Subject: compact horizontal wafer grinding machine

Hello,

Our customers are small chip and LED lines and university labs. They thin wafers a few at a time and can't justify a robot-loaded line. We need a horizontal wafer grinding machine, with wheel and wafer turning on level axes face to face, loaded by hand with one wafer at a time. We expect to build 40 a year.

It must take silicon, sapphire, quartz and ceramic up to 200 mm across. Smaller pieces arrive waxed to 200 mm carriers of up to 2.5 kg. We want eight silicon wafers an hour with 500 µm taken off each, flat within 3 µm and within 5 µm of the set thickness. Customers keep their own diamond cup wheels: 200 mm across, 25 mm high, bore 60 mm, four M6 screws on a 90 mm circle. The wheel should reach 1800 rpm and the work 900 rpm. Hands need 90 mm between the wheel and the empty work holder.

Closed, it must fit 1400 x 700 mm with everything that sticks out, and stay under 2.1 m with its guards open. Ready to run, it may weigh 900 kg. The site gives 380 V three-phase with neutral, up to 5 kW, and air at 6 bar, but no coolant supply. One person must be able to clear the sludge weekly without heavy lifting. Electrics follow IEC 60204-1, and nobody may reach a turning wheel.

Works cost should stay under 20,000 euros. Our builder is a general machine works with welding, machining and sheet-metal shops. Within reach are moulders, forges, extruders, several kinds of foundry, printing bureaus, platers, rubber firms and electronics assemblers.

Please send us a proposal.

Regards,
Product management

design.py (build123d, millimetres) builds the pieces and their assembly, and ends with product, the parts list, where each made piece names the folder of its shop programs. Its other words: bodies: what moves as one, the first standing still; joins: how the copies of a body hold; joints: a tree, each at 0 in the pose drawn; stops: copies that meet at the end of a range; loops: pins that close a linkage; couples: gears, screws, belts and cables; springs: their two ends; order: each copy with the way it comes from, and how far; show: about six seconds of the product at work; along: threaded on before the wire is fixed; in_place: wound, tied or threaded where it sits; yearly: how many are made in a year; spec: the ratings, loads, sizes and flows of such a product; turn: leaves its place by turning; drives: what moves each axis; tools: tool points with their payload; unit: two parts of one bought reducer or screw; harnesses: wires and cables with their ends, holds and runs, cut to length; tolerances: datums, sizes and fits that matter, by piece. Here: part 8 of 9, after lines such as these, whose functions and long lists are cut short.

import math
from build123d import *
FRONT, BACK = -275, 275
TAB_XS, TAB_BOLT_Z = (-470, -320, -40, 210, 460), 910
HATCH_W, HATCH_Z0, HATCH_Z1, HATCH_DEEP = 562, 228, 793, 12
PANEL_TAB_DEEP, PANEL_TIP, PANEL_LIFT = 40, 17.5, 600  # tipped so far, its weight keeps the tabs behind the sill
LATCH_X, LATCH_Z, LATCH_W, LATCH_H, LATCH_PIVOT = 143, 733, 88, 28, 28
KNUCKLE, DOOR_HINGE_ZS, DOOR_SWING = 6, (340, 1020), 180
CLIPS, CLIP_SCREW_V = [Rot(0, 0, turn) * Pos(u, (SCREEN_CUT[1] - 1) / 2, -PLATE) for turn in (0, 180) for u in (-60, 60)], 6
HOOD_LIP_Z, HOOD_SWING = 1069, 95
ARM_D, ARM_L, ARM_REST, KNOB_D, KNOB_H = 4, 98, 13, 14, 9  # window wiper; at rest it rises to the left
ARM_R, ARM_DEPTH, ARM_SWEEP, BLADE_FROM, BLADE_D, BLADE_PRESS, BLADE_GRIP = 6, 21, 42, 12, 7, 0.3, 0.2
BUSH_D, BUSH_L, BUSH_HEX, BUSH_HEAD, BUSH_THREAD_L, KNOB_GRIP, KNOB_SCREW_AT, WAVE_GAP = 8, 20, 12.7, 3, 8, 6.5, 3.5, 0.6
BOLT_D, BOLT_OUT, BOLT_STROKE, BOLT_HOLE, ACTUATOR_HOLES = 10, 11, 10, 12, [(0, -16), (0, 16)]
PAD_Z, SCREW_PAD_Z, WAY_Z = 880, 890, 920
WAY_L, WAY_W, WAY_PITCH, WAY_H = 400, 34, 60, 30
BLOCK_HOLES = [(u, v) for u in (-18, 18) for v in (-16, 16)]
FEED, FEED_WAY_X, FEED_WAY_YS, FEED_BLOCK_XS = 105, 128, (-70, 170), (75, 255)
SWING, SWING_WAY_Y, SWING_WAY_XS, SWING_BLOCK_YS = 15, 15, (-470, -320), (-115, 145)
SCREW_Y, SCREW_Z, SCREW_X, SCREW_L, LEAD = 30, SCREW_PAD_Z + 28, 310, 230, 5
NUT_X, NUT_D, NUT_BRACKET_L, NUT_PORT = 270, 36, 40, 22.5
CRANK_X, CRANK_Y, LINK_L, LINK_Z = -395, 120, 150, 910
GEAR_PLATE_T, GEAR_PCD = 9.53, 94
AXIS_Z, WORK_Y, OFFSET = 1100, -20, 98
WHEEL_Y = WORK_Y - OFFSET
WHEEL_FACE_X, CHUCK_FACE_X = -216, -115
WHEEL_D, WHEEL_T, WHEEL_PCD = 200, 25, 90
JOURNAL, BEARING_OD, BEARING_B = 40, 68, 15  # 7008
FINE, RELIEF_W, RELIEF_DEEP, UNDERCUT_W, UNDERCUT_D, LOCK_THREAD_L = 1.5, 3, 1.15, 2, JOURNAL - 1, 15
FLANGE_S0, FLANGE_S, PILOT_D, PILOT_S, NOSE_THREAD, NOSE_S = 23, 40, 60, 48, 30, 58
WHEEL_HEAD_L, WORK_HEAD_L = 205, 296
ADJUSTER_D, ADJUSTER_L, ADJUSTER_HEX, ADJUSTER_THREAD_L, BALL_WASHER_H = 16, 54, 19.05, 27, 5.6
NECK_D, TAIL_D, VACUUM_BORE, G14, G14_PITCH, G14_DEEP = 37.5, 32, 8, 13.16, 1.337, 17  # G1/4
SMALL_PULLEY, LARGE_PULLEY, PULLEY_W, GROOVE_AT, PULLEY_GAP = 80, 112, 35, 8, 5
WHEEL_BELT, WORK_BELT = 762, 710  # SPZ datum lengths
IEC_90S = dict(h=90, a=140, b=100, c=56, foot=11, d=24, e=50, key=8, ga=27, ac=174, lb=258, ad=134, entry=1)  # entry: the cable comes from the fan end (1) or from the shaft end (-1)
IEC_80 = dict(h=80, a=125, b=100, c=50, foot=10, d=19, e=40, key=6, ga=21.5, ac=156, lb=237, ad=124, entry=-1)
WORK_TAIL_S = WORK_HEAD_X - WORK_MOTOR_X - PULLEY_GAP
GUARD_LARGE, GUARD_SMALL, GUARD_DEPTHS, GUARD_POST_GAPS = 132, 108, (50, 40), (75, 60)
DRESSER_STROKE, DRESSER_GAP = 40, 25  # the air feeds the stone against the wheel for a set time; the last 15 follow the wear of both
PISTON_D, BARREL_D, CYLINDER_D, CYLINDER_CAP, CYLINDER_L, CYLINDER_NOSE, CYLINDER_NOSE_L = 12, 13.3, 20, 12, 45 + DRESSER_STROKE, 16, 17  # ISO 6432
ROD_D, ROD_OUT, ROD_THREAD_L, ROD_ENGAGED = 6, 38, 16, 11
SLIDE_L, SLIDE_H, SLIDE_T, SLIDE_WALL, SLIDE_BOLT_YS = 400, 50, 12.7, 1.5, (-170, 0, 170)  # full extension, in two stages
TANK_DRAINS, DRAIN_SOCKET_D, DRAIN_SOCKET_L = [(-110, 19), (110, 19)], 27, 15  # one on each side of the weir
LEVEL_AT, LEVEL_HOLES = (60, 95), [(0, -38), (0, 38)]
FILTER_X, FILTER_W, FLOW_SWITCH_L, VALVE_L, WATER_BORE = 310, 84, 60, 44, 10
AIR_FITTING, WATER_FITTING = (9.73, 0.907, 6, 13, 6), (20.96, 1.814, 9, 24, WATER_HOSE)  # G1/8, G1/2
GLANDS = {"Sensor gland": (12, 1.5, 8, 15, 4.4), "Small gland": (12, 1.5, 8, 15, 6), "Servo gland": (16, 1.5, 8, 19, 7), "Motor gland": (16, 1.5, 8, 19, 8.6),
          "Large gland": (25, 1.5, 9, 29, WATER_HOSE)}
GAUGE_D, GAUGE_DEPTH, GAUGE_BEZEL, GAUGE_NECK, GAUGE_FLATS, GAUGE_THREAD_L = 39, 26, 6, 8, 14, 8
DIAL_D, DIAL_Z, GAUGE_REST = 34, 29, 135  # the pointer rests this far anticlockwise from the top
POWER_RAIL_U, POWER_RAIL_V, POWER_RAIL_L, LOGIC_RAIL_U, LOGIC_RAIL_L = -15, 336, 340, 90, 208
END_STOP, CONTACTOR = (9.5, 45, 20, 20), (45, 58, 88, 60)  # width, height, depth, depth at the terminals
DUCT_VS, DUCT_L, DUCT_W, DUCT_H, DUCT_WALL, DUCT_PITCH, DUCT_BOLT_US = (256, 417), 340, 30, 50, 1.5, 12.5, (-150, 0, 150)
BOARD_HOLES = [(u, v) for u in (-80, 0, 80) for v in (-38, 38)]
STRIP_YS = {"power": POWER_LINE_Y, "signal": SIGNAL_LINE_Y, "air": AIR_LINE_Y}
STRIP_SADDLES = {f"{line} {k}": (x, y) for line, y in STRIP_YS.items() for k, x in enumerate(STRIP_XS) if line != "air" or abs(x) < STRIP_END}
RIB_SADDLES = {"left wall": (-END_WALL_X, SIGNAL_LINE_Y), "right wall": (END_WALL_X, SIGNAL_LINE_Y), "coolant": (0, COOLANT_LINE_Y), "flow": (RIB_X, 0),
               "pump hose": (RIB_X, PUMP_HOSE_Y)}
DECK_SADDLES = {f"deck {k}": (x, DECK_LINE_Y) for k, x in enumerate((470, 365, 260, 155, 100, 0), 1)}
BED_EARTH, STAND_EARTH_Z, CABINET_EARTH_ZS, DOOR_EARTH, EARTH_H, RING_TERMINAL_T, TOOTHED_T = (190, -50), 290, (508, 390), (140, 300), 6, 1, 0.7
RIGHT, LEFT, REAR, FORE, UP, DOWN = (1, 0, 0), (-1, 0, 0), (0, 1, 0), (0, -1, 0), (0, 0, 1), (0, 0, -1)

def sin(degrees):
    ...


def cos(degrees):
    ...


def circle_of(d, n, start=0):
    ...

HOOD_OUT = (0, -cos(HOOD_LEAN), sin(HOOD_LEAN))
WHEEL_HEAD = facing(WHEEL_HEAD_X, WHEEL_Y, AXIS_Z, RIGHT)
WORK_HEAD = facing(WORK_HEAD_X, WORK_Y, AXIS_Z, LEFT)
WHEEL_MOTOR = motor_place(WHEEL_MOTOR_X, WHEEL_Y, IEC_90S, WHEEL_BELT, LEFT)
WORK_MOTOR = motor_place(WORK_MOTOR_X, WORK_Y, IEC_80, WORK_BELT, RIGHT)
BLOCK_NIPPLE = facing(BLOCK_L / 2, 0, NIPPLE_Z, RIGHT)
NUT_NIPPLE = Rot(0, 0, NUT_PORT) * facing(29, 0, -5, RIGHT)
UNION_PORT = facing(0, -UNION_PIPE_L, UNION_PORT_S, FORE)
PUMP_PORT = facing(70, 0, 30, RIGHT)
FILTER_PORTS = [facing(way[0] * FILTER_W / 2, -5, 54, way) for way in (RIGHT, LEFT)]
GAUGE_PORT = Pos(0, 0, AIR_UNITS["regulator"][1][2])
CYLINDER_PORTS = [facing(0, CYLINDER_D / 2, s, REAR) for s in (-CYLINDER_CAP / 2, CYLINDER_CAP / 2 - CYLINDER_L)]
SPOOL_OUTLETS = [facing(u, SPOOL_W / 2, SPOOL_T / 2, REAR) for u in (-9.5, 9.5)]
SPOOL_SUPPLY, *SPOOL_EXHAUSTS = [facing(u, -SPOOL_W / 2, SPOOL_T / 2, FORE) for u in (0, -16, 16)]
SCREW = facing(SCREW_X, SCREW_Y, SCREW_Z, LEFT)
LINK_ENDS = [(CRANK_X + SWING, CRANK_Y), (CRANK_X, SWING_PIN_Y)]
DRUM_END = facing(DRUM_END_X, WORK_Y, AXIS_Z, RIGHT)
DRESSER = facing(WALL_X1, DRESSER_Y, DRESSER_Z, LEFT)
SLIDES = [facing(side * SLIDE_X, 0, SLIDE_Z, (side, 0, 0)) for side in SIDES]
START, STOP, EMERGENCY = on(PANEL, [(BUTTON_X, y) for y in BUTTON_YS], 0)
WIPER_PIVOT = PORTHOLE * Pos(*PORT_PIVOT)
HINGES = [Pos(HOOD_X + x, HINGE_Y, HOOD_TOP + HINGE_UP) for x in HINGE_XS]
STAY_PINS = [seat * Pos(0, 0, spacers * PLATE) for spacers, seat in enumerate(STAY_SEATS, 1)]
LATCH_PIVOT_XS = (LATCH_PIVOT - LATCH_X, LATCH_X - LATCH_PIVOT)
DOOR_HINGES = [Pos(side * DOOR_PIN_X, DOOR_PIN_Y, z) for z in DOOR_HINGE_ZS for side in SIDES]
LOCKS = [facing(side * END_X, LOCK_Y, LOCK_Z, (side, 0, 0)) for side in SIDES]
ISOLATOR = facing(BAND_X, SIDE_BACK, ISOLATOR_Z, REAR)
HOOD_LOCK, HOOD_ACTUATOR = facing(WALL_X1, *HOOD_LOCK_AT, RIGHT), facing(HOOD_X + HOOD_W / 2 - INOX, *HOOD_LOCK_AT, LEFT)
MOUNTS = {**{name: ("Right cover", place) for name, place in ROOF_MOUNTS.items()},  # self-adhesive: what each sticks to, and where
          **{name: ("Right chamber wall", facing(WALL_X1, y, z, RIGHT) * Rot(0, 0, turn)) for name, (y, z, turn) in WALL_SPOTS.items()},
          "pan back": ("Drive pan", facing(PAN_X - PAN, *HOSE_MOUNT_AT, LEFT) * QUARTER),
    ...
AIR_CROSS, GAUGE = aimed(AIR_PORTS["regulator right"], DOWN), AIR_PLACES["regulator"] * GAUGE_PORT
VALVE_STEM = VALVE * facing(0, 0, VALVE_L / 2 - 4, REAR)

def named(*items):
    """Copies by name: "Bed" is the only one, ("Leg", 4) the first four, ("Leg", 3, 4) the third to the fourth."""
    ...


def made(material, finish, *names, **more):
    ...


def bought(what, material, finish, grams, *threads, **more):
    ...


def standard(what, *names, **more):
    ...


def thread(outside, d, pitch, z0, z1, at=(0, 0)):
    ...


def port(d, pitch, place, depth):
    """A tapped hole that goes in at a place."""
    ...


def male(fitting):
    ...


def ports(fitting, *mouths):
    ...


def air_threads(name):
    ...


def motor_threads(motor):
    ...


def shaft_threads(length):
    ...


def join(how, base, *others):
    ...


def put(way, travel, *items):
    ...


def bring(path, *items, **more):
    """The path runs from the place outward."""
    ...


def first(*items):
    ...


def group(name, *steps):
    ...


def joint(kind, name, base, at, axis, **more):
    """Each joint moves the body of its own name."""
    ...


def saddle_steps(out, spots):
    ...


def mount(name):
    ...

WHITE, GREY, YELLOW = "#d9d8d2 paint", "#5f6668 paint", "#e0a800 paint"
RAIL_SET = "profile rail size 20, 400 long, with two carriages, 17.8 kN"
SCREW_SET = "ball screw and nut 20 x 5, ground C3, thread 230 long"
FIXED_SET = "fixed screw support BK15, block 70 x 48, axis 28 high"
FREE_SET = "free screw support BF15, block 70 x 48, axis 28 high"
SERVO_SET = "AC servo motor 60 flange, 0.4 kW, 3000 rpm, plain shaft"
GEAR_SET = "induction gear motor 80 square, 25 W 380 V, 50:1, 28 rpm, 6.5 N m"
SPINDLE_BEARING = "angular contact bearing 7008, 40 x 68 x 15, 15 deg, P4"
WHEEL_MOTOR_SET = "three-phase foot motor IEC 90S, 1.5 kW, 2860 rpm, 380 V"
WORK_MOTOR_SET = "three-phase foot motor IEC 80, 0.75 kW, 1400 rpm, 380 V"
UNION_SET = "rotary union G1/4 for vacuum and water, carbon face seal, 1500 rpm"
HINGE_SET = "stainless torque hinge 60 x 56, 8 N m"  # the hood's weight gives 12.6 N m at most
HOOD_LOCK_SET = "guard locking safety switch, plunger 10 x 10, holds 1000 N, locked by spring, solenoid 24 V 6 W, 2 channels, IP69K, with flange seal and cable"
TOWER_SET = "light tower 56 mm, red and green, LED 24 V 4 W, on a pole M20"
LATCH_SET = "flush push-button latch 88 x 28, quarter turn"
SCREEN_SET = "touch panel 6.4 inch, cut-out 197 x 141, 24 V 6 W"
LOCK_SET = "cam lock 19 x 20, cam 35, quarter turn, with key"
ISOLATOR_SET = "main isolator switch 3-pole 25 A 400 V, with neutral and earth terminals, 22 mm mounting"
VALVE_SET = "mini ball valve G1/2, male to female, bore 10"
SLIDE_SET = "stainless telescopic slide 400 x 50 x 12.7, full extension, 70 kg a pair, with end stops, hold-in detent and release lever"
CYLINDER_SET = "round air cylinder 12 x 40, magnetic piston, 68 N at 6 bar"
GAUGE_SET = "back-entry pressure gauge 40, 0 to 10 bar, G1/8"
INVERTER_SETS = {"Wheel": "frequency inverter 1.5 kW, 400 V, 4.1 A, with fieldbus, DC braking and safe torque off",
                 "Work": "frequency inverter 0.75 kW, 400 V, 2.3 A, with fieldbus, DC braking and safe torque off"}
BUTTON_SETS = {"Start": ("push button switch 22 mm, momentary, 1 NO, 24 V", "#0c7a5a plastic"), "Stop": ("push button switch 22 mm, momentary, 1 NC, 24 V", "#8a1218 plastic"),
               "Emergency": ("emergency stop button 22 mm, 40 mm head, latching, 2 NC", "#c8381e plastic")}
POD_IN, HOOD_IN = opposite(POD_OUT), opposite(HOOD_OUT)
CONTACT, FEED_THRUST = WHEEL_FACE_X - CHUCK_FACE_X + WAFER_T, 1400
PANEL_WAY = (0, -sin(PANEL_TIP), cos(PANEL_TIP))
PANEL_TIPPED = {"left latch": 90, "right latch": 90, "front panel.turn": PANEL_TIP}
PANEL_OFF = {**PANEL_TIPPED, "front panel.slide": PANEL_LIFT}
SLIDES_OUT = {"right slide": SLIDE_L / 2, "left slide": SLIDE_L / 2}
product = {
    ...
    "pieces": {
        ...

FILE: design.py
        **made("steel C45", "blackened steel", "Tilt adjuster", threads=[thread(True, ADJUSTER_D, 1, 0, ADJUSTER_THREAD_L)]),
        **made("mild steel S235", "zinc steel", "Gearmotor plate", "Wheel motor plate", "Work motor plate", "Feed switch bracket", "Swing switch bracket", "Union stay", "Dresser yoke"),
        **made("alloy steel 42CrMo4", "nickel", "Wheel shaft", threads=shaft_threads(WHEEL_HEAD_L)),
        **made("alloy steel 42CrMo4", "nickel", "Work shaft",
               threads=[*shaft_threads(WORK_HEAD_L), thread(False, G14, G14_PITCH, WORK_TAIL_S - PULLEY_W, WORK_TAIL_S - PULLEY_W + G14_DEEP - 3)]),
        **made("stainless steel 304", "stainless steel", "Nose cap", "Slinger", "Splash shield", "Bellows flange", "Wheel flange", "Chuck flange", "Chamber pan", "Chamber back",
               "Left chamber wall", "Right chamber wall", "Tower plate", "Drain pipe", "Nozzle", "Drum", "Drum ring", "Drum cover", "Hood", "Hood cheek", "Hinge bar",
               "Hood grip", "Porthole ring", "Wiper arm", "Wiper knob", "Tank", "Tank end", "Tank weir", "Tank lid", "Tank handle", "Bellows clamp", "Mist pipe", "Mist baffle", "Gutter",
               "Stay cheek", "Hood stay", "Hood stay spacer", "Dresser ring", "Dresser ram", "Drip tray", "Tray end", "Tray runner", "Tank pad"),
        **made("stainless steel 304", "stainless steel", "Wiper bush", threads=[thread(True, BUSH_D, 1.25, -BUSH_L, BUSH_THREAD_L - BUSH_L)]),
        **made("phosphor bronze", "bronze", "Hood stay pin"),
        **made("acetal (POM)", "white plastic", "Dresser guide"),
        **made("stainless steel 304", "stainless steel", "Nose nut", threads=[thread(False, NOSE_THREAD, 1.5, 0, NOSE_S - PILOT_S)]),
        **made("stainless steel 316", "stainless steel", "Chuck body"),
        **made("rubber EPDM", "black rubber", "Drum gasket", "Window gasket", "Dresser gasket"),  # drawn as cut, before their screws squeeze them
        **made("rubber EPDM", "black rubber", "Cap gasket"),
        **made("foam", "black rubber", "Sill gasket"),  # closed-cell EPDM
        **made("PC", "clear", "Window"),
        **made("FR4", "green plastic", "Interface board"),
        **made("aluminium 5052-H32", "aluminium", "Control plate"),
        **made("steel DC01", WHITE, "Front skin", "Rear skin", "Header", "Cover tab", "Front panel", "Panel tab", "Left cover", "Right cover", "Cover cheek", "Pod", "Pod cheek", "Tie bar",
               "Inner frame", "Cabinet band", "Right cabinet back", "Left cabinet back", "Door frame", "Door keeper", "Left door keeper", "Interlock bracket", "Side door", "Door stiffener"),

        # Set screws, and the screws in spindle caps, ball nut and crank drive, are fitted with thread locker
        **standard("ISO4762 M3x6", "Board screw"),
        **standard("ISO4762 M3x16", "Terminal lid screw"),
        **standard("ISO4762 M3x25", "Dresser valve screw"),
        **standard("ISO4762 M4x12", "Dog screw"),
        **standard("ISO4762 M5x12", "Stay screw", "Guard foot screw"),
        **standard("ISO4762 M5x16", "Servo screw"),
        **standard("ISO4762 M5x20", "Rail screw", "Gearmotor screw", "Rear cap screw"),
        **standard("ISO4762 M5x20", "Nose cap screw", "Dresser screw", finish="stainless steel"),
        **standard("ISO4762 M5x25", "Block screw", "Jack block screw"),
        **standard("ISO4762 M6x12", "Pan screw"),
        **standard("ISO4762 M6x12", "Runner screw", finish="stainless steel"),
        **standard("ISO4762 M6x16", "Switch bracket screw", "Logic plate screw"),
        **standard("ISO4762 M6x20", "Ball nut screw", "Servo bracket screw", "Gearmotor plate screw"),
        **standard("ISO4762 M6x20", "Wheel screw", "Pump screw", finish="stainless steel"),
        **standard("ISO4762 M6x30", "Chuck screw", finish="stainless steel"),
        **standard("ISO4762 M6x50", "Support screw"),
        **standard("ISO4762 M8x35", "Nut bracket screw", "Housing screw"),
        **standard("ISO4762 M8x50", "Tilt lock screw"),
        **standard("ISO4762 M12x45", "Bed bolt"),
        **standard("ISO7380 M4x6", "Mounting rail screw", "Air unit screw", "Duct screw", "Splash wall screw"),
        **standard("ISO7380 M4x8", "Drive screw", "Control plate screw", "Short saddle screw"),
        **standard("ISO7380 M4x8", "Bellows screw", finish="stainless steel"),
        **standard("ISO7380 M4x10", "Bay fan screw"),
        **standard("ISO7380 M4x10", "Drum screw", finish="stainless steel"),
        **standard("ISO7380 M4x12", "Saddle screw"),
        **standard("ISO7380 M4x20", "Porthole screw", finish="stainless steel"),
        **standard("ISO7380 M5x8", "Cover screw", "Guard screw"),
        **standard("ISO7380 M5x8", "Tank slide screw", finish="stainless steel"),
        **standard("ISO7380 M5x10", "Floor screw", "Cabinet screw"),
        **standard("ISO7380 M5x12", "Hinge screw", finish="stainless steel"),
        **standard("ISO7380 M5x16", "Hood stay screw", finish="stainless steel"),
        **standard("ISO7380 M6x12", "Chamber screw", finish="stainless steel"),
        **standard("ISO10642 M8x35", "Motor screw"),
        **standard("ISO4032 M8", "Motor nut"),
        **standard("ISO4035 M6", "Jack nut"),
        **standard("ISO4032 M6", "Earth nut", "Rod nut"),
        **standard("ISO4032 M6", "Pump nut", finish="stainless steel"),
        **standard("ISO4035 M5", "Guard post nut"),
        **standard("ISO7089 M4", "Porthole washer", finish="stainless steel"),
        **standard("ISO4032 M10", "Level gauge nut", finish="stainless steel"),
        **standard("ISO4017 M6x12", "Filter screw"),
        **standard("ISO4017 M6x30", "Jack screw"),
        **standard("ISO4017 M6x50", "Yaw screw"),
        **standard("ISO4017 M8x25", "Motor plate bolt"),
        **standard("ISO7089 M8", "Motor washer", "Motor plate washer"),
        **standard("ISO4035 M8", "Wiper nut", finish="stainless steel"),
        **standard("DIN137 M4", "Wave washer", finish="stainless steel"),
        **standard("ISO4026 M3x4", "Knob screw", finish="stainless steel"),
        **standard("ISO4026 M4x16", "End stop screw"),
        **standard("ISO4026 M4x25", "Clip screw"),
        **standard("ISO4026 M5x5", "Stone screw", finish="stainless steel"),
        **standard("ISO4026 M6x10", "Pulley set screw"),
        **standard("ISO4026 M6x16", "Crank set screw"),
        **standard("ISO4032 M20", "Foot nut"),
        **standard("ISO4032 M4", "Porthole nut", "Stud nut", "Bay fan nut", finish="stainless steel"),
        **standard("CLINCH M4", "Pod nut"),
        **standard("CLINCH M5", "Cheek nut"),
        **standard("STANDOFF M3x10", "Standoff"),
        **standard("ORING 70x2.5", "Chuck O-ring"),
        **standard("BEARING 6001", "Link bearing inner", "Link bearing outer"),
        "Shaft key": bought("parallel key DIN 6885 A 10 x 8 x 28", "steel C45", "steel", 16),
        "Housing dowel": bought("hardened dowel pin 8 m6 x 40, steel, ISO 8734", "hardened steel, 60 HRC", "ground steel", 16),
        "Drive pin": bought("slotted spring pin ISO 8752 4 x 10, heavy duty, stainless steel", "stainless steel 304", "stainless steel", 0.6),
        "Earth washer": bought("toothed lock washer DIN 6797 A 6.4", "spring steel", "zinc steel", 0.3),
        "Screw circlip": bought("shaft circlip DIN 471 15 x 1, groove 14.3 x 1.1", "spring steel", "blackened spring steel", 0.7),
        "Tilt seat washer": bought("conical seat washer DIN 6319 D 9.6", "hardened steel", "blackened steel", 4),
        "Tilt ball washer": bought("spherical washer DIN 6319 C 8.4", "hardened steel", "blackened steel", 3),
        "Block nipple": bought("straight cone grease nipple M6, hexagon 7", "steel", "zinc steel", 3, thread(True, 6, 1, 0, -5.5)),
        "Nut nipple": bought("elbow cone grease nipple M6, hexagon 9", "steel", "zinc steel", 7, thread(True, 6, 1, 0, -5.5)),
        "Crank shim": bought("shim ring DIN 988 12 x 17 x 1", "steel", "steel", 1),
        **{f"{name} guard post": bought(f"hexagon spacer M5 x {deep}, male and female", "steel", "zinc steel", 0.4 * deep, thread(True, 5, 0.8, 0, -6), thread(False, 5, 0.8, deep, deep - 10))
           for name, deep in zip(("Wheel", "Work"), GUARD_DEPTHS)},
        "Levelling foot": bought("levelling foot M20 x 165, base 110, 1500 kg", "steel", "#4a4f4c steel", 1600, thread(True, 20, 2.5, 46, 210)),
        "Guide rail": bought(RAIL_SET, "bearing steel", "ground steel", 885),
        "Guide block": bought(RAIL_SET, "bearing steel", "ground steel", 300, port(6, 1, BLOCK_NIPPLE, 8), *[thread(False, 5, 0.8, WAY_H, WAY_H - 6, at) for at in BLOCK_HOLES]),
        "Ball screw": bought(SCREW_SET, "bearing steel", "bright steel", 640, thread(True, 15, 1, -47, -35)),
        "Ball nut": bought(SCREW_SET, "bearing steel", "grey steel", 338, port(6, 1, NUT_NIPPLE, 7)),
        "Fixed support": bought(FIXED_SET, "steel C45", "blackened steel", 508),
        "Fixed support inner": bought(FIXED_SET, "bearing steel", "ground steel", 55),
        "Free support": bought(FREE_SET, "steel C45", "blackened steel", 336),
        "Free support bearing": bought(FREE_SET, "bearing steel", "ground steel", 31),
        "Screw lock nut": bought("precision lock nut M15 x 1, 25 x 8, radial screws", "alloy steel 42CrMo4", "blackened steel", 19, thread(False, 15, 1, 0, 8)),
        "Spindle lock nut": bought("precision lock nut M40 x 1.5, 58 x 14, radial screws", "alloy steel 42CrMo4", "blackened steel", 143, thread(False, JOURNAL, 1.5, 0, 14)),
        "Coupling": bought("bellows coupling 10 N m, 40 x 44, clamp hubs bored 12 and 14", "aluminium", "aluminium", 110),
        "Feed servo": bought(SERVO_SET, "aluminium and steel", "black paint", 1131),
        "Feed servo shaft": bought(SERVO_SET, "steel C45", "steel", 169),
        "Buffer": bought("polyurethane buffer 16 x 16, 95 Shore A, stud M4", "rubber PU", "black rubber", 7, thread(True, 4, 0.7, 0, -10)),
        "Proximity switch": bought("inductive sensor M12, flush, 2 mm, PNP 24 V, with M12 socket", "brass", "nickel", 28, thread(True, 12, 1, 0, -42)),
        "Switch nut": bought("thin nut M12 x 1", "brass", "nickel", 4.6, thread(False, 12, 1, 0, 4)),
        "Swing gearmotor": bought(GEAR_SET, "aluminium and steel", "grey paint", 2300, *[thread(False, 5, 0.8, 0, -12, at) for at in circle_of(GEAR_PCD, 4, 45)]),
        "Swing gearmotor shaft": bought(GEAR_SET, "steel C45", "steel", 45),
        "Spindle bearing outer": bought(SPINDLE_BEARING, "bearing steel 100Cr6", "ground steel", 86),
        "Spindle bearing inner": bought(SPINDLE_BEARING, "bearing steel 100Cr6", "ground steel", 105),
        "Lip seal": bought("radial shaft seal 50 x 72 x 8", "rubber NBR", "black rubber", 26),
        "Bellows": bought("round rubber bellows 108 x 150, 35 to 145 long, flanges 2 thick with six holes", "rubber NBR", "black rubber", 140),
        "Dresser stone": bought("mounted point 16 x 32, vitrified white alumina, grit 320, stainless shank 6, cut to 20", "alumina", "#e8e4da ceramic", 19),
        "Wiper": bought("edge-grip wiper profile for 2 mm sheet, lip 10 high, joined to a ring", "rubber PU", "black rubber", 22),
        "Ram wiper": bought("snap-in rod wiper 16 x 24 x 5", "rubber NBR", "black rubber", 4),
        "Dresser cylinder": bought(CYLINDER_SET, "stainless steel 304 and aluminium", "aluminium", 68, thread(True, CYLINDER_NOSE, FINE, 0, CYLINDER_NOSE_L),
                                   *[port(5, 0.8, mouth, 5) for mouth in CYLINDER_PORTS]),
        "Dresser rod": bought(CYLINDER_SET, "stainless steel 304", "chrome", 27, thread(True, ROD_D, 1, ROD_OUT - ROD_THREAD_L, ROD_OUT)),
        "Cylinder nut": bought("thin nut M16 x 1.5", "steel", "zinc steel", 10, thread(False, CYLINDER_NOSE, FINE, 0, 6)),
        "Reed switch": bought("reed switch 24 V for a round cylinder, with cable", "PA6", "black plastic", 8),
        "Reed band": bought("plastic strap for a switch on a round cylinder 12", "PA6", "black plastic", 0.4, flexible=True),
        "Throttle": bought("one-way throttle elbow M5 for 6 mm tube, meters the exhaust, 10 bar", "brass", "nickel", 10, thread(True, 5, 0.8, 0, -3.5)),
        "Dresser valve": bought("pneumatic solenoid valve 5/2, G1/8, 24 V DC 2.5 W, with cable", "aluminium", "aluminium", 120, *ports(AIR_FITTING, SPOOL_SUPPLY, *SPOOL_OUTLETS, *SPOOL_EXHAUSTS)),
        "Silencer": bought("sintered silencer G1/8", "bronze", "bronze", 8, male(AIR_FITTING)),
        "Cup wheel": bought("diamond cup wheel 200 x 25, bore 60, 28 resin-bond segments", "aluminium", "aluminium", 900),
        "Porous plate": bought("porous alumina filter disc 194 x 6, 40% open pores of 30 micron", "porous alumina", "#b9ab92 ceramic", 420),  # the machine grinds it true in its chuck
        "Wafer": bought("silicon wafer 200 x 0.725, notched", "silicon", "#59606e steel", 53, prop=True),  # only vacuum holds it
        "Union rotor": bought(UNION_SET, "stainless steel 304", "stainless steel", 70, thread(True, G14, G14_PITCH, 0, -11)),
        "Union body": bought(UNION_SET, "aluminium", "aluminium", 190, *ports(AIR_FITTING, UNION_PORT)),
        "Wheel belt": bought(f"V-belt SPZ {WHEEL_BELT}", "rubber", "black rubber", 57),
        "Work belt": bought(f"V-belt SPZ {WORK_BELT}", "rubber", "black rubber", 49),
        "Wheel motor": bought(WHEEL_MOTOR_SET, "aluminium", "#3f5f7a paint", 8775, *motor_threads(IEC_90S)),
        "Wheel motor shaft": bought(WHEEL_MOTOR_SET, "steel C45", "steel", 3625),
        "Work motor": bought(WORK_MOTOR_SET, "aluminium", "#3f5f7a paint", 6645, *motor_threads(IEC_80)),
        "Work motor shaft": bought(WORK_MOTOR_SET, "steel C45", "steel", 2755),
        "Terminal lid": bought("lid 102 x 102 of a motor's terminal box, supplied with it", "aluminium", "#3f5f7a paint", 100),
        "Hood lock": bought(HOOD_LOCK_SET, "PBT", "red plastic", 240),
        "Hood lock plunger": bought(HOOD_LOCK_SET, "stainless steel 304", "stainless steel", 34),
        "Hood lock eye": bought("coded eye 48 x 22 for a guard locking switch, IP69K", "PBT", "red plastic", 15),
        "Door switch": bought("coded magnetic safety switch 36 x 22, 2 channels, 24 V, with cable", "PBT", "red plastic", 25),
        "Door magnet": bought("coded actuator 36 x 22 for a safety switch", "PBT", "red plastic", 15),
        "Hood switch stud": bought("stainless weld stud M4 x 8, ISO 13918 PT", "stainless steel 304", "stainless steel", 0.7, thread(True, 4, 0.7, 2, 8)),
        "Door switch stud": bought("steel weld stud M4 x 8, ISO 13918 PT", "mild steel S235", "copper plated steel", 0.7, thread(True, 4, 0.7, 2, 8)),
        "Wiper blade": bought(f"wiper rubber with a bead for a {ARM_D} mm rod, cut to {ARM_L - BLADE_FROM}", "rubber EPDM", "black rubber", 4),
        "Hood hinge fixed": bought(HINGE_SET, "stainless steel 304", "stainless steel", 65),
        "Hood hinge moving": bought(HINGE_SET, "stainless steel 304", "stainless steel", 50),
        "Tower pole": bought(TOWER_SET, "aluminium", "chrome", 45, thread(True, 20, 1.5, 0, -12)),
        "Tower base": bought(TOWER_SET, "ABS", "#b4b09c plastic", 150),
        "Green lamp": bought(TOWER_SET, "PC", "#0c6e5c plastic", 55),
        "Red lamp": bought(TOWER_SET, "PC", "#8e1810 plastic", 55),
        "Tower cap": bought(TOWER_SET, "ABS", "#b4b09c plastic", 15),
        "Strainer": bought("strainer basket 98 x 90, with handle", "stainless steel 304", "stainless steel", 220),
        **{f"Tank slide {member}": bought(SLIDE_SET, "stainless steel 304", "stainless steel", grams) for member, grams in (("outer", 310), ("middle", 380), ("inner", 150))},
        "Drain socket": bought("weld-on half socket G1/2", "stainless steel 304", "stainless steel", 27, thread(False, *WATER_FITTING[:2], DRAIN_SOCKET_L, 0)),
        "Drain plug": bought("hexagon plug G1/2 with EPDM seal", "stainless steel 316", "stainless steel", 44, male(WATER_FITTING)),
        "Level gauge": bought("level gauge 76 mm centres, stainless bolts M10 with seals", "aluminium and clear PA6", "black plastic", 113, *[thread(True, 10, 1.5, 0, -21, at) for at in LEVEL_HOLES]),

        "Coolant pump": bought("coolant immersion pump 25 L/min, 120 deep, 90 W, 380 V, with cable", "cast iron and aluminium", "grey paint", 3800, *ports(WATER_FITTING, PUMP_PORT)),
        "Coolant filter": bought("cartridge filter housing 5 inch, G1/2, 10 micron, with bracket", "PP", "blue plastic", 800, *ports(WATER_FITTING, *FILTER_PORTS)),
        "Flow switch": bought("inline flow switch G1/2, closes at 2 L/min, 24 V, with cable", "brass", "brass", 210, male(WATER_FITTING), *ports(WATER_FITTING, Pos(0, 0, FLOW_SWITCH_L))),
        "Coolant valve": bought(VALVE_SET, "brass", "chrome", 130, male(WATER_FITTING), *ports(WATER_FITTING, Pos(0, 0, VALVE_L))),
        "Valve lever": bought(VALVE_SET, "brass", "blue plastic", 35),
        "Water fitting": bought("straight push-in fitting G1/2 for 16 mm tube, water, 10 bar", "brass", "nickel", 55, male(WATER_FITTING)),
        "Water elbow": bought("push-in elbow G1/2 for 16 mm tube, water, 10 bar", "brass", "nickel", 90, male(WATER_FITTING)),
        "Nozzle union": bought("push-in reducer for 16 mm and 1/2 inch tube, with collet clip, water, 10 bar", "POM", "grey plastic", 15),
        **{f"{name} inverter sink": bought(unit, "aluminium", "aluminium", 630) for name, unit in INVERTER_SETS.items()},
        **{f"{name} inverter": bought(unit, "PC-ABS V0", "dark grey plastic", 770) for name, unit in INVERTER_SETS.items()},
        "Servo drive": bought("servo drive 0.4 kW, 230 V, 2.8 A, with safe torque off, 40 x 154 x 150", "PC-ABS V0", "black plastic", 900),
        "Power rail": bought(f"DIN rail 35 x 7.5, {POWER_RAIL_L} long", "steel", "zinc steel", 130),
        "Logic rail": bought(f"DIN rail 35 x 7.5, {LOGIC_RAIL_L} long", "steel", "zinc steel", 70),
        "Power supply": bought("enclosed power supply 230 V to 24 V 5 A, 120 W, 40 x 144 x 120", "aluminium", "aluminium", 600),
        "Safety relay": bought("configurable safety relay 24 V, two 2-channel inputs, five timed safe outputs", "PA6-GF30 V0", "yellow plastic", 190),
        "Contactor": bought("contactor 3-pole 18 A, 1 NC mirror contact, coil 24 V DC with suppressor", "PA6-GF30 V0", "light grey plastic", 330),
        "Motor starter": bought("hybrid motor starter 400 V, overload trip 0.075 to 0.6 A, with fuses and earth terminal, control 24 V", "PA6 V0", "grey plastic", 210),
        **{name: bought(f"slotted wiring duct {DUCT_W} x {DUCT_H}, {DUCT_L} long", "PVC", "grey plastic", 60) for name in ("Lower duct", "Upper duct")},
        "Duct lid": bought(f"snap-on lid for a wiring duct {DUCT_W}, {DUCT_L} long", "PVC", "grey plastic", 28),
        "Tie saddle": bought("cable tie saddle 24 x 14, for a screw M4", "PA66", "white plastic", 1.5),
        "Tie mount": bought("self-adhesive cable tie mount 28 x 28", "PA66", "white plastic", 2.4),
        "Grommet": bought("rubber grommet for a hole of 30 in 2 mm sheet, bore 26", "rubber EPDM", "black rubber", 2),
        **{name: bought(f"nylon cable gland M{size[0]} x 1.5, closed to {size[-1]}", "PA6", "grey plastic", size[0] - 7, male(size)) for name, size in GLANDS.items()},
        "Bed earth stud": bought("screw-in earth stud M6 with collar", "brass", "brass", 12, thread(True, 6, 1, 0, -10), thread(True, 6, 1, EARTH_H, EARTH_H + 10)),
        "Earth stud": bought("weld-on earth stud M6 with collar", "mild steel S235", "copper plated steel", 9, thread(True, 6, 1, EARTH_H, EARTH_H + 10)),
        "Control breaker": bought("circuit breaker 1-pole C6 230 V", "PA6-GF30 V0", "light grey plastic", 70),
        "Main breaker": bought("circuit breaker 3-pole C13 400 V", "PA6-GF30 V0", "light grey plastic", 204),
        "Mains terminals": bought("rail terminal block, 20 feed-through ways of 2.5 mm2, like ways bridged, earth ways bonded to the rail", "PA6 V0", "grey plastic", 210),
        "PLC": bought("compact PLC with Ethernet, 14 in, 10 out in two groups on a ribbon header, 24 V 12 W", "PC-ABS V0", "dark grey plastic", 420),
        "PLC module": bought("fieldbus master module for the PLC, fed over its side connector", "PC-ABS V0", "dark grey plastic", 190),
        "End stop": bought("screw end stop for a 35 mm rail", "PA6 V0", "grey plastic", 9, thread(False, 4, 0.7, 7.5, END_STOP[2])),
        "Filter regulator": bought("air filter regulator G1/8, 0.6 MPa, with bracket", "aluminium", "grey paint", 260, *air_threads("regulator"), port(*AIR_FITTING[:2], GAUGE_PORT, GAUGE_THREAD_L + 2)),
        "Gauge stem": bought(GAUGE_SET, "brass", "brass", 23, thread(True, *AIR_FITTING[:2], 0, -GAUGE_THREAD_L)),
        "Gauge case": bought(GAUGE_SET, "mild steel S235", "black paint", 47),
        "Gauge dial": bought(GAUGE_SET, "aluminium", "white paint", 1.5),
        "Gauge pointer": bought(GAUGE_SET, "aluminium", "black paint", 0.15),
        "Air valve": bought("pneumatic solenoid valve 2/2, G1/8, 24 V DC 2 W, with bracket and cable", "aluminium", "aluminium", 120, *air_threads("vacuum valve")),
        "Ejector": bought("vacuum ejector, nozzle 1.0, -88 kPa, with check valve and silencer", "aluminium", "aluminium", 80, *air_threads("ejector")),
        "Water trap": bought("vacuum water trap G1/8, with bracket", "PC", "grey plastic", 220, *air_threads("trap")),
        "Vacuum switch": bought("vacuum switch 0 to -100 kPa, PNP 24 V, on a three-port block, with cable", "PBT", "black plastic", 70, *air_threads("switch")),
        "Release regulator": bought("miniature regulator, push-in for 6 mm tube to G1/8, 0.02 to 0.2 MPa, set to 0.02", "brass", "nickel", 40, male(AIR_FITTING)),
        "Air fitting": bought("straight push-in fitting G1/8 for 6 mm tube, 10 bar", "brass", "nickel", 14, male(AIR_FITTING)),
        "Air elbow": bought("push-in elbow G1/8 for 6 mm tube, 10 bar", "brass", "nickel", 24, male(AIR_FITTING)),
        "Air cross": bought("push-in cross G1/8 with three mouths for 6 mm tube, 10 bar", "brass", "nickel", 40, male(AIR_FITTING)),
        "Filter fan": bought("cabinet filter fan, cut-out 124, 55 m3/h, 24 V 6 W, with clips", "ABS V0", "light grey plastic", 600),
        "Air filter": bought("cabinet air filter, cut-out 124, with clips", "ABS V0", "light grey plastic", 180),
        "Bay fan": bought("axial fan 60 x 60 x 25, 24 V 2 W, 38 m3/h", "PBT", "black plastic", 64),
        "Gland nut": bought("thin nut M12 x 1.5", "brass", "nickel", 3, thread(False, 12, 1.5, 0, 4)),
        "Latch body": bought(LATCH_SET, "zinc", "#25393c paint", 90),
        "Latch lever": bought(LATCH_SET, "zinc", "#25393c paint", 20),
        "Latch button": bought(LATCH_SET, "ABS", "#8e1c10 plastic", 1),
        "Latch bracket": bought(LATCH_SET, "steel", "zinc steel", 25),
        "Latch cam": bought(LATCH_SET, "steel", "zinc steel", 14),
        "Touch panel": bought(SCREEN_SET, "PC-ABS V0", "#2f3d3c plastic", 747),
        "Panel clip": bought("fixing clip for a touch panel, tapped M4", "zinc", "zinc steel", 15, thread(False, 4, 0.7, -8, -20, (0, CLIP_SCREW_V))),
        "Touch screen": bought(SCREEN_SET, "glass", "black glass", 53),
        **{f"{name} bezel": bought(unit, "zinc", "chrome", 25, thread(True, 22, 1.5, -1, -18)) for name, (unit, colour) in BUTTON_SETS.items()},
        **{f"{name} button": bought(unit, "PC", colour, 8) for name, (unit, colour) in BUTTON_SETS.items()},
        **{f"{name} contacts": bought(unit, "PA6", "grey plastic", 28, thread(False, 22, 1.5, 0, -16)) for name, (unit, colour) in BUTTON_SETS.items()},
        "Door hinge pin": bought("weld-on lift-off hinge 10 x 80, half with pin 6", "mild steel S235", WHITE, 30),
        "Door hinge socket": bought("weld-on lift-off hinge 10 x 80, half with socket", "mild steel S235", WHITE, 20),
        "Door seal": bought("self-adhesive semi-closed-cell EPDM foam strip 10 x 2, 4 kPa at a quarter's squeeze, 3 m", "foam", "black rubber", 9),
        "Lock barrel": bought(LOCK_SET, "zinc", "chrome", 21, thread(True, 19, 1, 0, -20)),
        "Lock nut": bought(LOCK_SET, "steel", "zinc steel", 3, thread(False, 19, 1, 0, 3)),
        "Lock plug": bought(LOCK_SET, "zinc", "chrome", 18),
        "Lock cam": bought(LOCK_SET, "steel", "zinc steel", 10),
        "Door key": bought(LOCK_SET, "brass", "black plastic", 8),
        "Spare key": bought("spare key for the cam lock", "brass", "black plastic", 8),
        "Key ring": bought("split key ring 22", "spring steel", "nickel", 0.6),
        "Isolator plate": bought(ISOLATOR_SET, "ABS V0", "yellow plastic", 25, thread(True, 22, 1.5, -1, -16)),
        "Isolator knob": bought(ISOLATOR_SET, "PA6", "red plastic", 16),
        "Isolator body": bought(ISOLATOR_SET, "PA6 V0", "black plastic", 140, thread(False, 22, 1.5, 0, -15)),
        "Mains gland": bought("cable gland M20 x 1.5", "PA6", "grey plastic", 12, thread(True, 20, 1.5, 0, -10)),
        "Air inlet": bought("bulkhead union M20 x 1.5, G1/4 to push-in for 6 mm tube", "brass", "nickel", 60, thread(True, 20, 1.5, 0, -10), thread(False, G14, G14_PITCH, 16, 4)),
        "Bulkhead nut": bought("thin nut M20 x 1.5", "brass", "nickel", 10, thread(False, 20, 1.5, 0, 5)),
    },
    "bodies": {
        "frame": named("Bed"),
        "feed": named("Feed table", ("Guide block", 4), ("Block screw", 16), "Ball nut", ("Ball nut screw", 6), "Nut bracket", ("Nut bracket screw", 4), "Switch dog", ("Dog screw", 2),
                      "Tilt plate", ("Tilt adjuster", 3), ("Tilt lock screw", 4), "Work housing", ("Housing screw", 7, 12), ("Spindle bearing outer", 5, 8), "Rear cap-2",
                      ("Rear cap screw", 5, 8), "Nose cap-2", ("Nose cap screw", 7, 12), "Lip seal-2", "Cap gasket-2", "Bellows flange", "Union body", "Union stay", ("Stay screw", 2), "Work motor",
                      "Work motor plate", ("Motor washer", 5, 8), ("Motor screw", 5, 8), ("Motor nut", 5, 8), ("Motor plate washer", 5, 8), ("Motor plate bolt", 5, 8), "Work belt",
                      ("Block nipple", 4), "Nut nipple", ("Housing dowel", 3, 4), ("Tilt seat washer", 4), ("Tilt ball washer", 4), ("Jack block", 2, 4), ("Jack block screw", 3, 8),
                      "Jack screw-2", ("Yaw screw", 2), ("Jack nut", 2, 4), "Terminal lid-2", ("Terminal lid screw", 5, 8), "Motor gland-4", "Air elbow-3", ("Bellows clamp", 3, 4), ("Bellows screw", 7, 12),
                      "Work guard back", "Work guard band", "Work guard face", ("Work guard post", 2), ("Guard post nut", 3, 4), ("Guard foot screw", 3, 4), ("Guard screw", 3, 4)),
        "feed screw": named("Ball screw", "Fixed support inner", "Screw lock nut", "Free support bearing", "Screw circlip", "Coupling", "Feed servo shaft"),
        "chuck": named("Work shaft", ("Spindle bearing inner", 5, 8), "Work spacer", "Spindle lock nut-2", "Slinger-2", "Chuck flange", "Nose nut-2", "Chuck O-ring", "Chuck body",
                       "Porous plate", ("Chuck screw", 4), "Wafer", "Union rotor", "Spindle pulley-2", "Shaft key-2", "Pulley set screw-2", "Drive pin-2"),
        "work rotor": named("Work motor shaft", "Work motor pulley", "Pulley set screw-4"),
        "swing": named("Swing table", ("Guide block", 5, 8), ("Block screw", 17, 32), "Swing pin", "Link bearing inner-2", "Wheel housing", ("Housing screw", 6),
                       ("Spindle bearing outer", 4), "Rear cap-1", ("Rear cap screw", 4), "Nose cap-1", ("Nose cap screw", 6), "Lip seal-1", "Cap gasket-1", "Splash shield", "Wheel motor",
                       "Wheel motor plate", ("Motor washer", 4), ("Motor screw", 4), ("Motor nut", 4), ("Motor plate washer", 4), ("Motor plate bolt", 4), "Wheel belt",
                       ("Block nipple", 5, 8), ("Housing dowel", 2), "Jack block-1", ("Jack block screw", 2), "Jack screw-1", "Jack nut-1",
                       "Terminal lid-1", ("Terminal lid screw", 4), "Motor gland-3",
                       "Wheel guard back", "Wheel guard band", "Wheel guard face", ("Wheel guard post", 2), ("Guard post nut", 2), ("Guard foot screw", 2), ("Guard screw", 2)),
        "wheel": named("Wheel shaft", ("Spindle bearing inner", 4), "Wheel spacer", "Spindle lock nut-1", "Slinger-1", "Wheel flange", "Nose nut-1", "Cup wheel", ("Wheel screw", 4),
                       "Spindle pulley-1", "Shaft key-1", "Pulley set screw-1", "Drive pin-1"),
        "wheel rotor": named("Wheel motor shaft", "Wheel motor pulley", "Pulley set screw-3"),
        "crank": named("Crank", "Swing gearmotor shaft", "Crank set screw", "Crank shim", "Crank pin", "Link bearing inner-1"),
        "link": named("Link", ("Link bearing outer", 2)),
        "dresser": named("Dresser ram", "Dresser stone", "Stone screw", "Rod nut", "Dresser rod"),
        "hood": named("Hood", "Hood cheek", "Stay cheek", "Hinge bar", "Hood grip", "Window gasket", "Window", "Porthole ring", ("Porthole screw", 3), ("Porthole nut", 3),
                      ("Porthole washer", 3), "Wiper bush", "Wiper nut", "Wave washer",
                      "Hood lock eye", ("Hood switch stud", 3, 4), ("Stud nut", 3, 4), ("Hood hinge moving", 2), ("Hinge screw", 4), "Hood stay pin-1", "Hood stay spacer-1", "Hood stay screw-1"),
        "hood lock": named("Hood lock plunger"),
        "stay": named("Hood stay"),
        "window wiper": named("Wiper arm", "Wiper blade", "Wiper knob", "Knob screw"),
        "gauge": named("Gauge pointer"),
        "right slide": named("Tank slide middle-1"),
        "left slide": named("Tank slide middle-2"),
        "tank": named("Tank", ("Tank end", 2), "Tank weir", ("Tank handle", 2), ("Tank pad", 2), ("Tank slide inner", 2), ("Tank slide screw", 6), ("Drain socket", 2), ("Drain plug", 2),
                      "Level gauge", ("Level gauge nut", 2), "Tank lid", "Strainer", "Coolant pump", ("Pump screw", 4), ("Pump nut", 4), "Water fitting-1"),
        "front panel": named("Front panel", ("Panel tab", 2), ("Latch body", 2), ("Latch bracket", 2), ("Latch button", 2)),
        "left latch": named("Latch lever-1", "Latch cam-1"),
        "right latch": named("Latch lever-2", "Latch cam-2"),
        "right door": named("Side door-1", "Door stiffener-1", "Door stiffener-3", "Door hinge socket-1", "Door hinge socket-3", "Lock barrel-1", "Lock nut-1",
                            "Door magnet-1", ("Door switch stud", 3, 4), ("Stud nut", 7, 8), "Earth stud-4", "Earth washer-4", "Earth nut-4"),
        "left door": named("Side door-2", "Door stiffener-2", "Door stiffener-4", "Door hinge socket-2", "Door hinge socket-4", "Lock barrel-2", "Lock nut-2",
                           "Door magnet-2", ("Door switch stud", 7, 8), ("Stud nut", 11, 12), "Earth stud-6", "Earth washer-6", "Earth nut-6"),
        "right lock": named("Lock plug-1", "Lock cam-1", "Door key", "Key ring", "Spare key"),
        "left lock": named("Lock plug-2", "Lock cam-2"),
        "isolator": named("Isolator knob"),
        "coolant valve": named("Valve lever"),
        **{f"{name.lower()} button": named(f"{name} button") for name in BUTTON_SETS},
    },
    "joins": [
        *[pair for k in range(1, 5) for pair in join("weld", f"Leg-{k}", f"Foot plate-{k}", f"Corner plate-{k}")],  # the stand is MIG welded
        *join("weld", "Leg-1", "Low rail-1", "Top rail", "Low tie-1", "Top tie-1"),
        *join("weld", "Leg-2", "Low rail-1", "Top rail", "Low tie-2", "Top tie-2"),
        *join("weld", "Leg-3", "Low rail-2", "Low tie-2", "Top tie-2"),
        *join("weld", "Leg-4", "Low rail-2", "Low tie-1", "Top tie-1"),
        *join("weld", "Chamber pan", "Left chamber wall", "Right chamber wall", "Drain pipe", "Nozzle", "Mist pipe", "Mist baffle"),  # stainless and thin sheet are TIG welded
        *join("weld", "Chamber back", "Left chamber wall", "Right chamber wall", "Tower plate", "Mist pipe"),
        *join("weld", "Tower plate", "Left chamber wall", "Right chamber wall"),
        *join("weld", "Hinge bar", "Hood cheek", "Stay cheek"),
        *join("weld", "Drum", "Right chamber wall", "Drum ring"),
        *join("weld", "Hood", "Hood cheek", "Stay cheek", "Hinge bar", "Hood grip"),
        *join("weld", "Drip tray", ("Tray end", 2)),
        *join("weld", "Tank", ("Tank end", 2), "Tank weir", ("Tank handle", 2), ("Drain socket", 2)),
        *[pair for k in (1, 2) for pair in join("weld", f"Tank end-{k}", f"Tank pad-{k}")],
        *join("weld", "Tank lid", ("Pump nut", 4)),
        *join("weld", "Wheel guard band", "Wheel guard face"),
        *join("weld", "Work guard band", "Work guard face"),
        *join("weld", "Left chamber wall", "Gutter"),
        *join("weld", "Front skin", "Header"),
        *join("weld", "Rear skin", ("Cover tab", len(TAB_XS))),
        *join("weld", "Front panel", ("Panel tab", 2)),
        *join("weld", "Right cover", "Cover cheek-1", "Pod", ("Pod cheek", 2), ("Tie bar", 2)),
        *join("weld", "Pod", ("Pod cheek", 2)),
        *join("weld", "Left cover", "Cover cheek-2"),
        *join("weld", "Right chamber wall", ("Hood switch stud", 2), "Dresser ring"),
        *join("weld", "Hood cheek-1", ("Hood switch stud", 3, 4)),
        *join("weld", "Leg-1", "Earth stud-1"),
        *join("weld", "Right cabinet back", ("Earth stud", 2, 3)),
        *join("weld", "Side door-1", "Earth stud-4"),
        *join("weld", "Left cabinet back", "Earth stud-5"),
        *join("weld", "Side door-2", "Earth stud-6"),
        *[pair for k, back, keeper in ((1, "Right cabinet back", "Door keeper"), (2, "Left cabinet back", "Left door keeper")) for pair in (
            *join("weld", f"Door frame-{k}", f"Cabinet band-{k}", back, keeper),
            *join("weld", back, f"Door hinge pin-{k}", f"Door hinge pin-{k + 2}"),
            *join("glue", f"Door frame-{k}", f"Door seal-{k}"),
            *join("weld", f"Interlock bracket-{k}", f"Cabinet band-{k}", ("Door switch stud", 4 * k - 3, 4 * k - 2)),
            *join("weld", f"Side door-{k}", ("Door switch stud", 4 * k - 1, 4 * k)),
            *join("weld", f"Inner frame-{k}", f"Cabinet band-{k}", back),
            *join("weld", f"Side door-{k}", f"Door stiffener-{k}", f"Door stiffener-{k + 2}", f"Door hinge socket-{k}", f"Door hinge socket-{k + 2}"))],
        *join("press", "Wheel shaft", ("Spindle bearing inner", 4), "Slinger-1", "Drive pin-1"),
        *join("press", "Work shaft", ("Spindle bearing inner", 5, 8), "Slinger-2", "Drive pin-2"),
        *join("press", "Swing table", ("Housing dowel", 2)),
        *join("press", "Tilt plate", ("Housing dowel", 3, 4)),
        *join("press", "Nose cap-1", "Lip seal-1"),
        *join("press", "Nose cap-2", "Lip seal-2"),
        *join("press", "Wiper arm", "Wiper blade"),
        *join("press", "Ball screw", "Free support bearing"),
        *join("press", "Link", ("Link bearing outer", 2)),
        *join("press", "Crank pin", "Crank", "Link bearing inner-1"),
        *join("press", "Swing pin", "Swing table", "Link bearing inner-2"),
        *join("press", "Pod", ("Pod nut", 4)),  # these nuts and the standoffs are clinched
        *join("press", "Cover cheek-1", ("Cheek nut", 3)),
        *join("press", "Cover cheek-2", ("Cheek nut", 4, 6)),
        *join("press", "Logic plate", ("Standoff", len(BOARD_HOLES))),
        *join("clamp", "Coupling", "Ball screw", "Feed servo shaft"),
        *join("clamp", "Nozzle", "Nozzle union"),
        *join("snap", "Dresser guide", "Ram wiper"),
        *join("snap", "Left chamber wall", "Wiper"),
        *join("snap", "Splash wall", ("Grommet", 2)),
        *join("snap", "Lower duct", "Duct lid-1"),
        *join("snap", "Upper duct", "Duct lid-2"),
        *join("snap", "Right cover", "Filter fan"),
        *join("snap", "Left cover", "Air filter"),
        *join("snap", "Ball screw", "Screw circlip"),
        *join("tie", "Reed band", "Dresser cylinder", "Reed switch"),
        *join("glue", "Touch panel", "Touch screen"),
        *join("glue", "Chuck body", "Porous plate"),  # at the rim and on the lands between the grooves
        *join("glue", "Chamber pan", "Sill gasket"),
        *[pair for name, (host, place) in MOUNTS.items() for pair in join("glue", host, mount(name))],
        *join("rests", "Floor plate", "Drip tray"),
        *join("rests", "Tank", "Tank lid"),
        *join("rests", "Tank lid", "Strainer"),
        *join("linked", "Key ring", "Door key", "Spare key"),
    ],
    "joints": [
        joint("slide", "feed", "frame", (FEED_WAY_X, FEED_WAY_YS[0], WAY_Z), RIGHT, range=[-FEED, 0]),  # the last 4 follow the wheel's wear
        joint("hinge", "feed screw", "frame", SCREW.position, RIGHT),
        joint("hinge", "chuck", "feed", WORK_HEAD.position, RIGHT),
        joint("hinge", "work rotor", "feed", WORK_MOTOR.position, RIGHT),
        joint("hinge", "crank", "frame", (CRANK_X, CRANK_Y, LINK_Z), UP),
        joint("hinge", "link", "crank", (*LINK_ENDS[0], LINK_Z), UP),
        joint("slide", "swing", "frame", (SWING_WAY_XS[0], SWING_WAY_Y, WAY_Z), REAR, range=[-SWING - 1, SWING]),
        joint("hinge", "wheel", "swing", WHEEL_HEAD.position, RIGHT),
        joint("hinge", "wheel rotor", "swing", WHEEL_MOTOR.position, RIGHT),
        joint("slide", "dresser", "frame", DRESSER.position, LEFT, range=[0, DRESSER_STROKE]),  # a new stone meets a new wheel at 25
        joint("slide", "hood lock", "frame", HOOD_LOCK.position, RIGHT, range=[0, BOLT_STROKE]),
        joint("hinge", "hood", "frame", HINGES[0].position, LEFT, range=[0, HOOD_SWING], after={"hood lock": BOLT_STROKE}, holds_by=["Hood hinge fixed-1", "Hood hinge moving-1"]),
        joint("hinge", "stay", "hood", STAY_PINS[0].position, RIGHT),
        joint("hinge", "window wiper", "hood", WIPER_PIVOT.position, HOOD_OUT, range=[ARM_REST - ARM_SWEEP, ARM_REST + ARM_SWEEP], holds_by=["Wave washer-1", "Wiper knob-1"]),
        joint("turn-slide", "front panel", "frame", (0, FRONT, HATCH_Z0), PANEL_WAY, about=RIGHT, range={"turn": [0, PANEL_TIP], "slide": [0, PANEL_LIFT]},
              after=PANEL_TIPPED, holds_by="hand", comes_out=True),
        joint("hinge", "left latch", "front panel", (LATCH_PIVOT_XS[0], FRONT, LATCH_Z), FORE, range=[0, 90], holds_by=["Latch body-1", "Latch lever-1"]),
        joint("hinge", "right latch", "front panel", (LATCH_PIVOT_XS[1], FRONT, LATCH_Z), REAR, range=[0, 90], holds_by=["Latch body-2", "Latch lever-2"]),
        *[joint("slide", name, "frame", slide.position, FORE, range=[0, SLIDE_L / 2], after=PANEL_OFF, holds_by=[f"Tank slide outer-{k}", f"Tank slide middle-{k}"])
          for k, (name, slide) in enumerate(zip(SLIDES_OUT, SLIDES), 1)],
        joint("slide", "tank", "right slide", SLIDES[0].position, FORE, range=[0, SLIDE_L / 2], after=PANEL_OFF | SLIDES_OUT, holds_by=["Tank slide middle-1", "Tank slide inner-1"]),
        joint("hinge", "right door", "frame", DOOR_HINGES[0].position, UP, range=[0, DOOR_SWING], lifts_off=True),
        joint("hinge", "left door", "frame", DOOR_HINGES[1].position, DOWN, range=[0, DOOR_SWING], lifts_off=True),
        joint("hinge", "right lock", "right door", LOCKS[0].position, LEFT, range=[0, 90], holds_by=["Lock barrel-1", "Lock plug-1"]),
        joint("hinge", "left lock", "left door", LOCKS[1].position, LEFT, range=[0, 90], holds_by=["Lock barrel-2", "Lock plug-2"]),
        joint("hinge", "gauge", "frame", GAUGE.position, RIGHT, range=[0, 2 * GAUGE_REST]),
        joint("hinge", "isolator", "frame", ISOLATOR.position, REAR, range=[0, 90]),
        joint("hinge", "coolant valve", "frame", VALVE_STEM.position, FORE, range=[0, 90], holds_by=["Coolant valve-1", "Valve lever-1"]),
        *[joint("slide", f"{name.lower()} button", "frame", place.position, POD_IN, range=[0, 4]) for name, place in zip(BUTTON_SETS, (START, STOP, EMERGENCY))],
    ],
    "stops": [
        {"joint": "dresser", "at": DRESSER_STROKE, "between": ["Dresser rod-1", "Dresser cylinder-1"]},
        {"joint": "hood", "at": 0, "between": ["Hood-1", "Sill gasket-1"]},
        {"joint": "hood", "at": HOOD_SWING, "between": ["Hood stay-1", "Hood stay pin-2"]},
        {"joint": "window wiper", "at": ARM_REST - ARM_SWEEP, "between": ["Wiper blade-1", "Porthole nut-1"]},
        {"joint": "window wiper", "at": ARM_REST + ARM_SWEEP, "between": ["Wiper blade-1", "Porthole nut-3"]},
        {"joint": "front panel.turn", "at": 0, "between": ["Front panel-1", "Header-1"]},
        {"joint": "front panel.turn", "at": PANEL_TIP, "between": ["Panel tab-1", "Low rail-2"]},
        *[stop for k, door, back in ((1, "right door", "Right cabinet back-1"), (2, "left door", "Left cabinet back-1")) for stop in (
            {"joint": door, "at": 0, "between": [f"Side door-{k}", f"Door seal-{k}"]},
            {"joint": door, "at": DOOR_SWING, "between": [f"Side door-{k}", back]})],
    ],
    "loops": [{"between": ["link", "swing"], "at": [*LINK_ENDS[1], LINK_Z], "axis": UP},
              {"between": ["stay", "frame"], "type": "slot", "at": list(STAY_PINS[1].position), "axis": RIGHT, "along": DOWN}],
    "couples": [
        {"follows": "feed screw", "drive": "feed", "ratio": -360 / LEAD, "between": ["Ball screw-1", "Ball nut-1"], "unit": True},
        {"follows": "wheel rotor", "drive": "wheel", "between": ["Wheel motor pulley-1", "Spindle pulley-1"], "belt": "Wheel belt-1"},
        {"follows": "work rotor", "drive": "chuck", "between": ["Work motor pulley-1", "Spindle pulley-2"], "belt": "Work belt-1"},
    ],
    "springs": [{"copy": "Bellows-1", "from": ["feed", list(WORK_HEAD.position)], "to": ["frame", list(DRUM_END.position)]}],
    "drives": [
        {"joint": "wheel", "by": ["Wheel motor-1", "Wheel motor shaft-1"], "rated": 7, "peak": 10.5, "speed": 12000, "brake": False},  # 5.0 N m x 112 / 80, 2000 rpm
        {"joint": "chuck", "by": ["Work motor-1", "Work motor shaft-1"], "rated": 7, "peak": 10.5, "speed": 6000, "brake": False},  # 5.1 N m x 112 / 80, 1000 rpm
        {"joint": "feed", "by": ["Feed servo-1", "Feed servo shaft-1"], "rated": FEED_THRUST, "peak": 3 * FEED_THRUST, "speed": 100, "brake": False},  # 1.27 N m on a lead of 5, at 90%
        {"joint": "crank", "by": ["Swing gearmotor-1", "Swing gearmotor shaft-1"], "rated": 6.5, "peak": 8, "speed": 168, "brake": False},
        {"joint": "dresser", "by": ["Dresser cylinder-1", "Dresser rod-1"], "rated": 51, "peak": 68, "speed": 50, "brake": False},  # drawing back and pushing, at 0.6 MPa
        {"joint": "hood lock", "by": ["Hood lock-1", "Hood lock plunger-1"], "rated": 5, "peak": 10, "speed": 100, "brake": False},  # the solenoid's pull, less its spring
    ],
    "tools": [{"on": "Porous plate-1", "at": [CHUCK_FACE_X, WORK_Y, AXIS_Z], "payload_kg": 3},  # a wafer waxed to a ceramic carrier
              {"on": "Wheel flange-1", "at": [WHEEL_FACE_X - WHEEL_T, WHEEL_Y, AXIS_Z], "payload_kg": 3}],
    "order": [
        first(("Foot plate", 4)), put(UP, 50, ("Leg", 4)), put(DOWN, 100, ("Low rail", 2), ("Low tie", 2)), put(UP, 100, "Top rail", ("Top tie", 2)), put(UP, 40, ("Corner plate", 4)),
        put(FORE, 20, "Earth stud-1"),
        *[step for k in range(1, 5) for step in (group(f"foot {k}", first(f"Levelling foot-{k}"), put(UP, 80, f"Foot nut-{k}")), put(DOWN, 60, f"@foot {k}"))],
        put(FORE, 560, "Floor plate"), put(RIGHT, 100, "Bay floor-1"), put(LEFT, 100, "Bay floor-2"), put(UP, 20, ("Floor screw", 4)),
        bring([(0, 0, 20), (100, 0, 0)], ("Floor screw", 5, 6)), bring([(0, 0, 20), (-100, 0, 0)], ("Floor screw", 7, 8)),
        put(FORE, 20, "Earth washer-1"), put(FORE, 20, "Earth nut-1"),
        group("bed", first("Bed"), put(DOWN, 20, ("Saddle strip", len(STRIP_YS))), *saddle_steps(DOWN, STRIP_SADDLES | RIB_SADDLES), *saddle_steps(UP, DECK_SADDLES),
              put(UP, 20, "Sensor gland-1", ("Small gland", 2), ("Servo gland", 2), ("Motor gland", 2), "Large gland")),
        put(UP, 100, "@bed"), put(DOWN, 60, ("Bed bolt", 4)),

        put(UP, 30, ("Guide rail", 4)), put(UP, 40, ("Rail screw", 28)),
        put(RIGHT, 320, "Guide block-1", "Guide block-3"), put(RIGHT, 140, "Guide block-2", "Guide block-4"),
        put(FORE, 140, "Guide block-5", "Guide block-7"), put(REAR, 140, "Guide block-6", "Guide block-8"),
        *[put(way, 20, f"Block nipple-{k}", f"Block nipple-{k + 2}") for k, way in ((1, LEFT), (2, RIGHT), (5, FORE), (6, REAR))],
        group("feed screw", first("Ball screw", "Ball nut"), put((0, -cos(NUT_PORT), sin(NUT_PORT)), 20, "Nut nipple"), put(LEFT, 240, "Nut bracket"), put(RIGHT, 30, ("Ball nut screw", 6)),
              put(RIGHT, 80, "Fixed support", "Fixed support inner"), put(RIGHT, 40, "Screw lock nut"), put(LEFT, 30, "Free support", "Free support bearing"), put(LEFT, 20, "Screw circlip"),
              put(RIGHT, 30, "Coupling")),
        put(UP, 80, "@feed screw"), put(RIGHT, 80, "Servo bracket"), put(UP, 30, ("Servo bracket screw", 4)),
        *[step for k, way in ((1, RIGHT), (2, LEFT)) for step in (group(f"stop {k}", first(f"Stop block-{k}"), put(way, 20, f"Buffer-{k}")), put(UP, 80, f"@stop {k}"))],
        put(UP, 60, ("Support screw", 10)), put(RIGHT, 60, "Feed servo", "Feed servo shaft"), put(RIGHT, 120, ("Servo screw", 4)),
        group("feed switches", first("Feed switch bracket"), put(FORE, 40, ("Proximity switch", 3)), put(FORE, 60, ("Switch nut", 3)), put(REAR, 30, ("Switch nut", 5, 7))),
        group("swing switch", first("Swing switch bracket"), put(FORE, 40, "Proximity switch-4"), put(FORE, 60, "Switch nut-4"), put(REAR, 30, "Switch nut-8")),
        group("link", first("Link"), *[put(DOWN, 20, f"Link bearing outer-{k}", f"Link bearing inner-{k}") for k in (1, 2)]),
        group("crank", first("Crank"), put(UP, 10, "Crank shim"), put(UP, 20, "@link"), put(UP, 40, "Crank pin")),
        group("swing drive", first("Swing gearmotor", "Swing gearmotor shaft"), put(UP, 40, "Gearmotor plate"), put(UP, 30, ("Gearmotor screw", 4)), put(UP, 30, "@crank"),
              put(LEFT, 30, "Crank set screw")),
        put(UP, 220, "@swing drive"), bring([(0, 0, 2), (0, -122, 0), (0, 0, 100)], "Crank guard front"), put(UP, 30, "Gearmotor plate screw-1", "Gearmotor plate screw-3"),
        put(UP, 60, "Crank guard"), put(UP, 30, "Gearmotor plate screw-2", "Gearmotor plate screw-4"),
        put(UP, 60, "@swing switch"), put(UP, 20, ("Switch bracket screw", 3, 4)),

        group("chamber back", first("Chamber back"), put(DOWN, 80, "Tower plate")),
        group("chamber", first("Chamber pan"), put(DOWN, 20, "Drain pipe"), put(FORE, 60, "Nozzle", "Mist baffle"), put(LEFT, 30, "Left chamber wall"), put(RIGHT, 200, "@chamber back"),
              put(REAR, 220, "Mist pipe"), put(RIGHT, 30, "Right chamber wall"), put(RIGHT, 30, "Drum", "Dresser ring"), put(RIGHT, 30, "Drum ring"),
              put(RIGHT, 12, ("Hood switch stud", 2)), put(LEFT, 20, "Gutter"), put(RIGHT, 20, "Wiper"), put(UP, 20, "Sill gasket"), put(REAR, 25, "Nozzle union"),
              put(RIGHT, 20, "Sensor gland-2"), bring([(-10, 0, 0), (0, -30, -100), (40, 0, 0)], "Gland nut")),
        put(UP, 500, "@chamber"), put(UP, 20, ("Chamber screw", 4)),
        group("feed table", first("Feed table"), put(FORE, 20, "Switch dog"), put(FORE, 20, ("Dog screw", 2))),
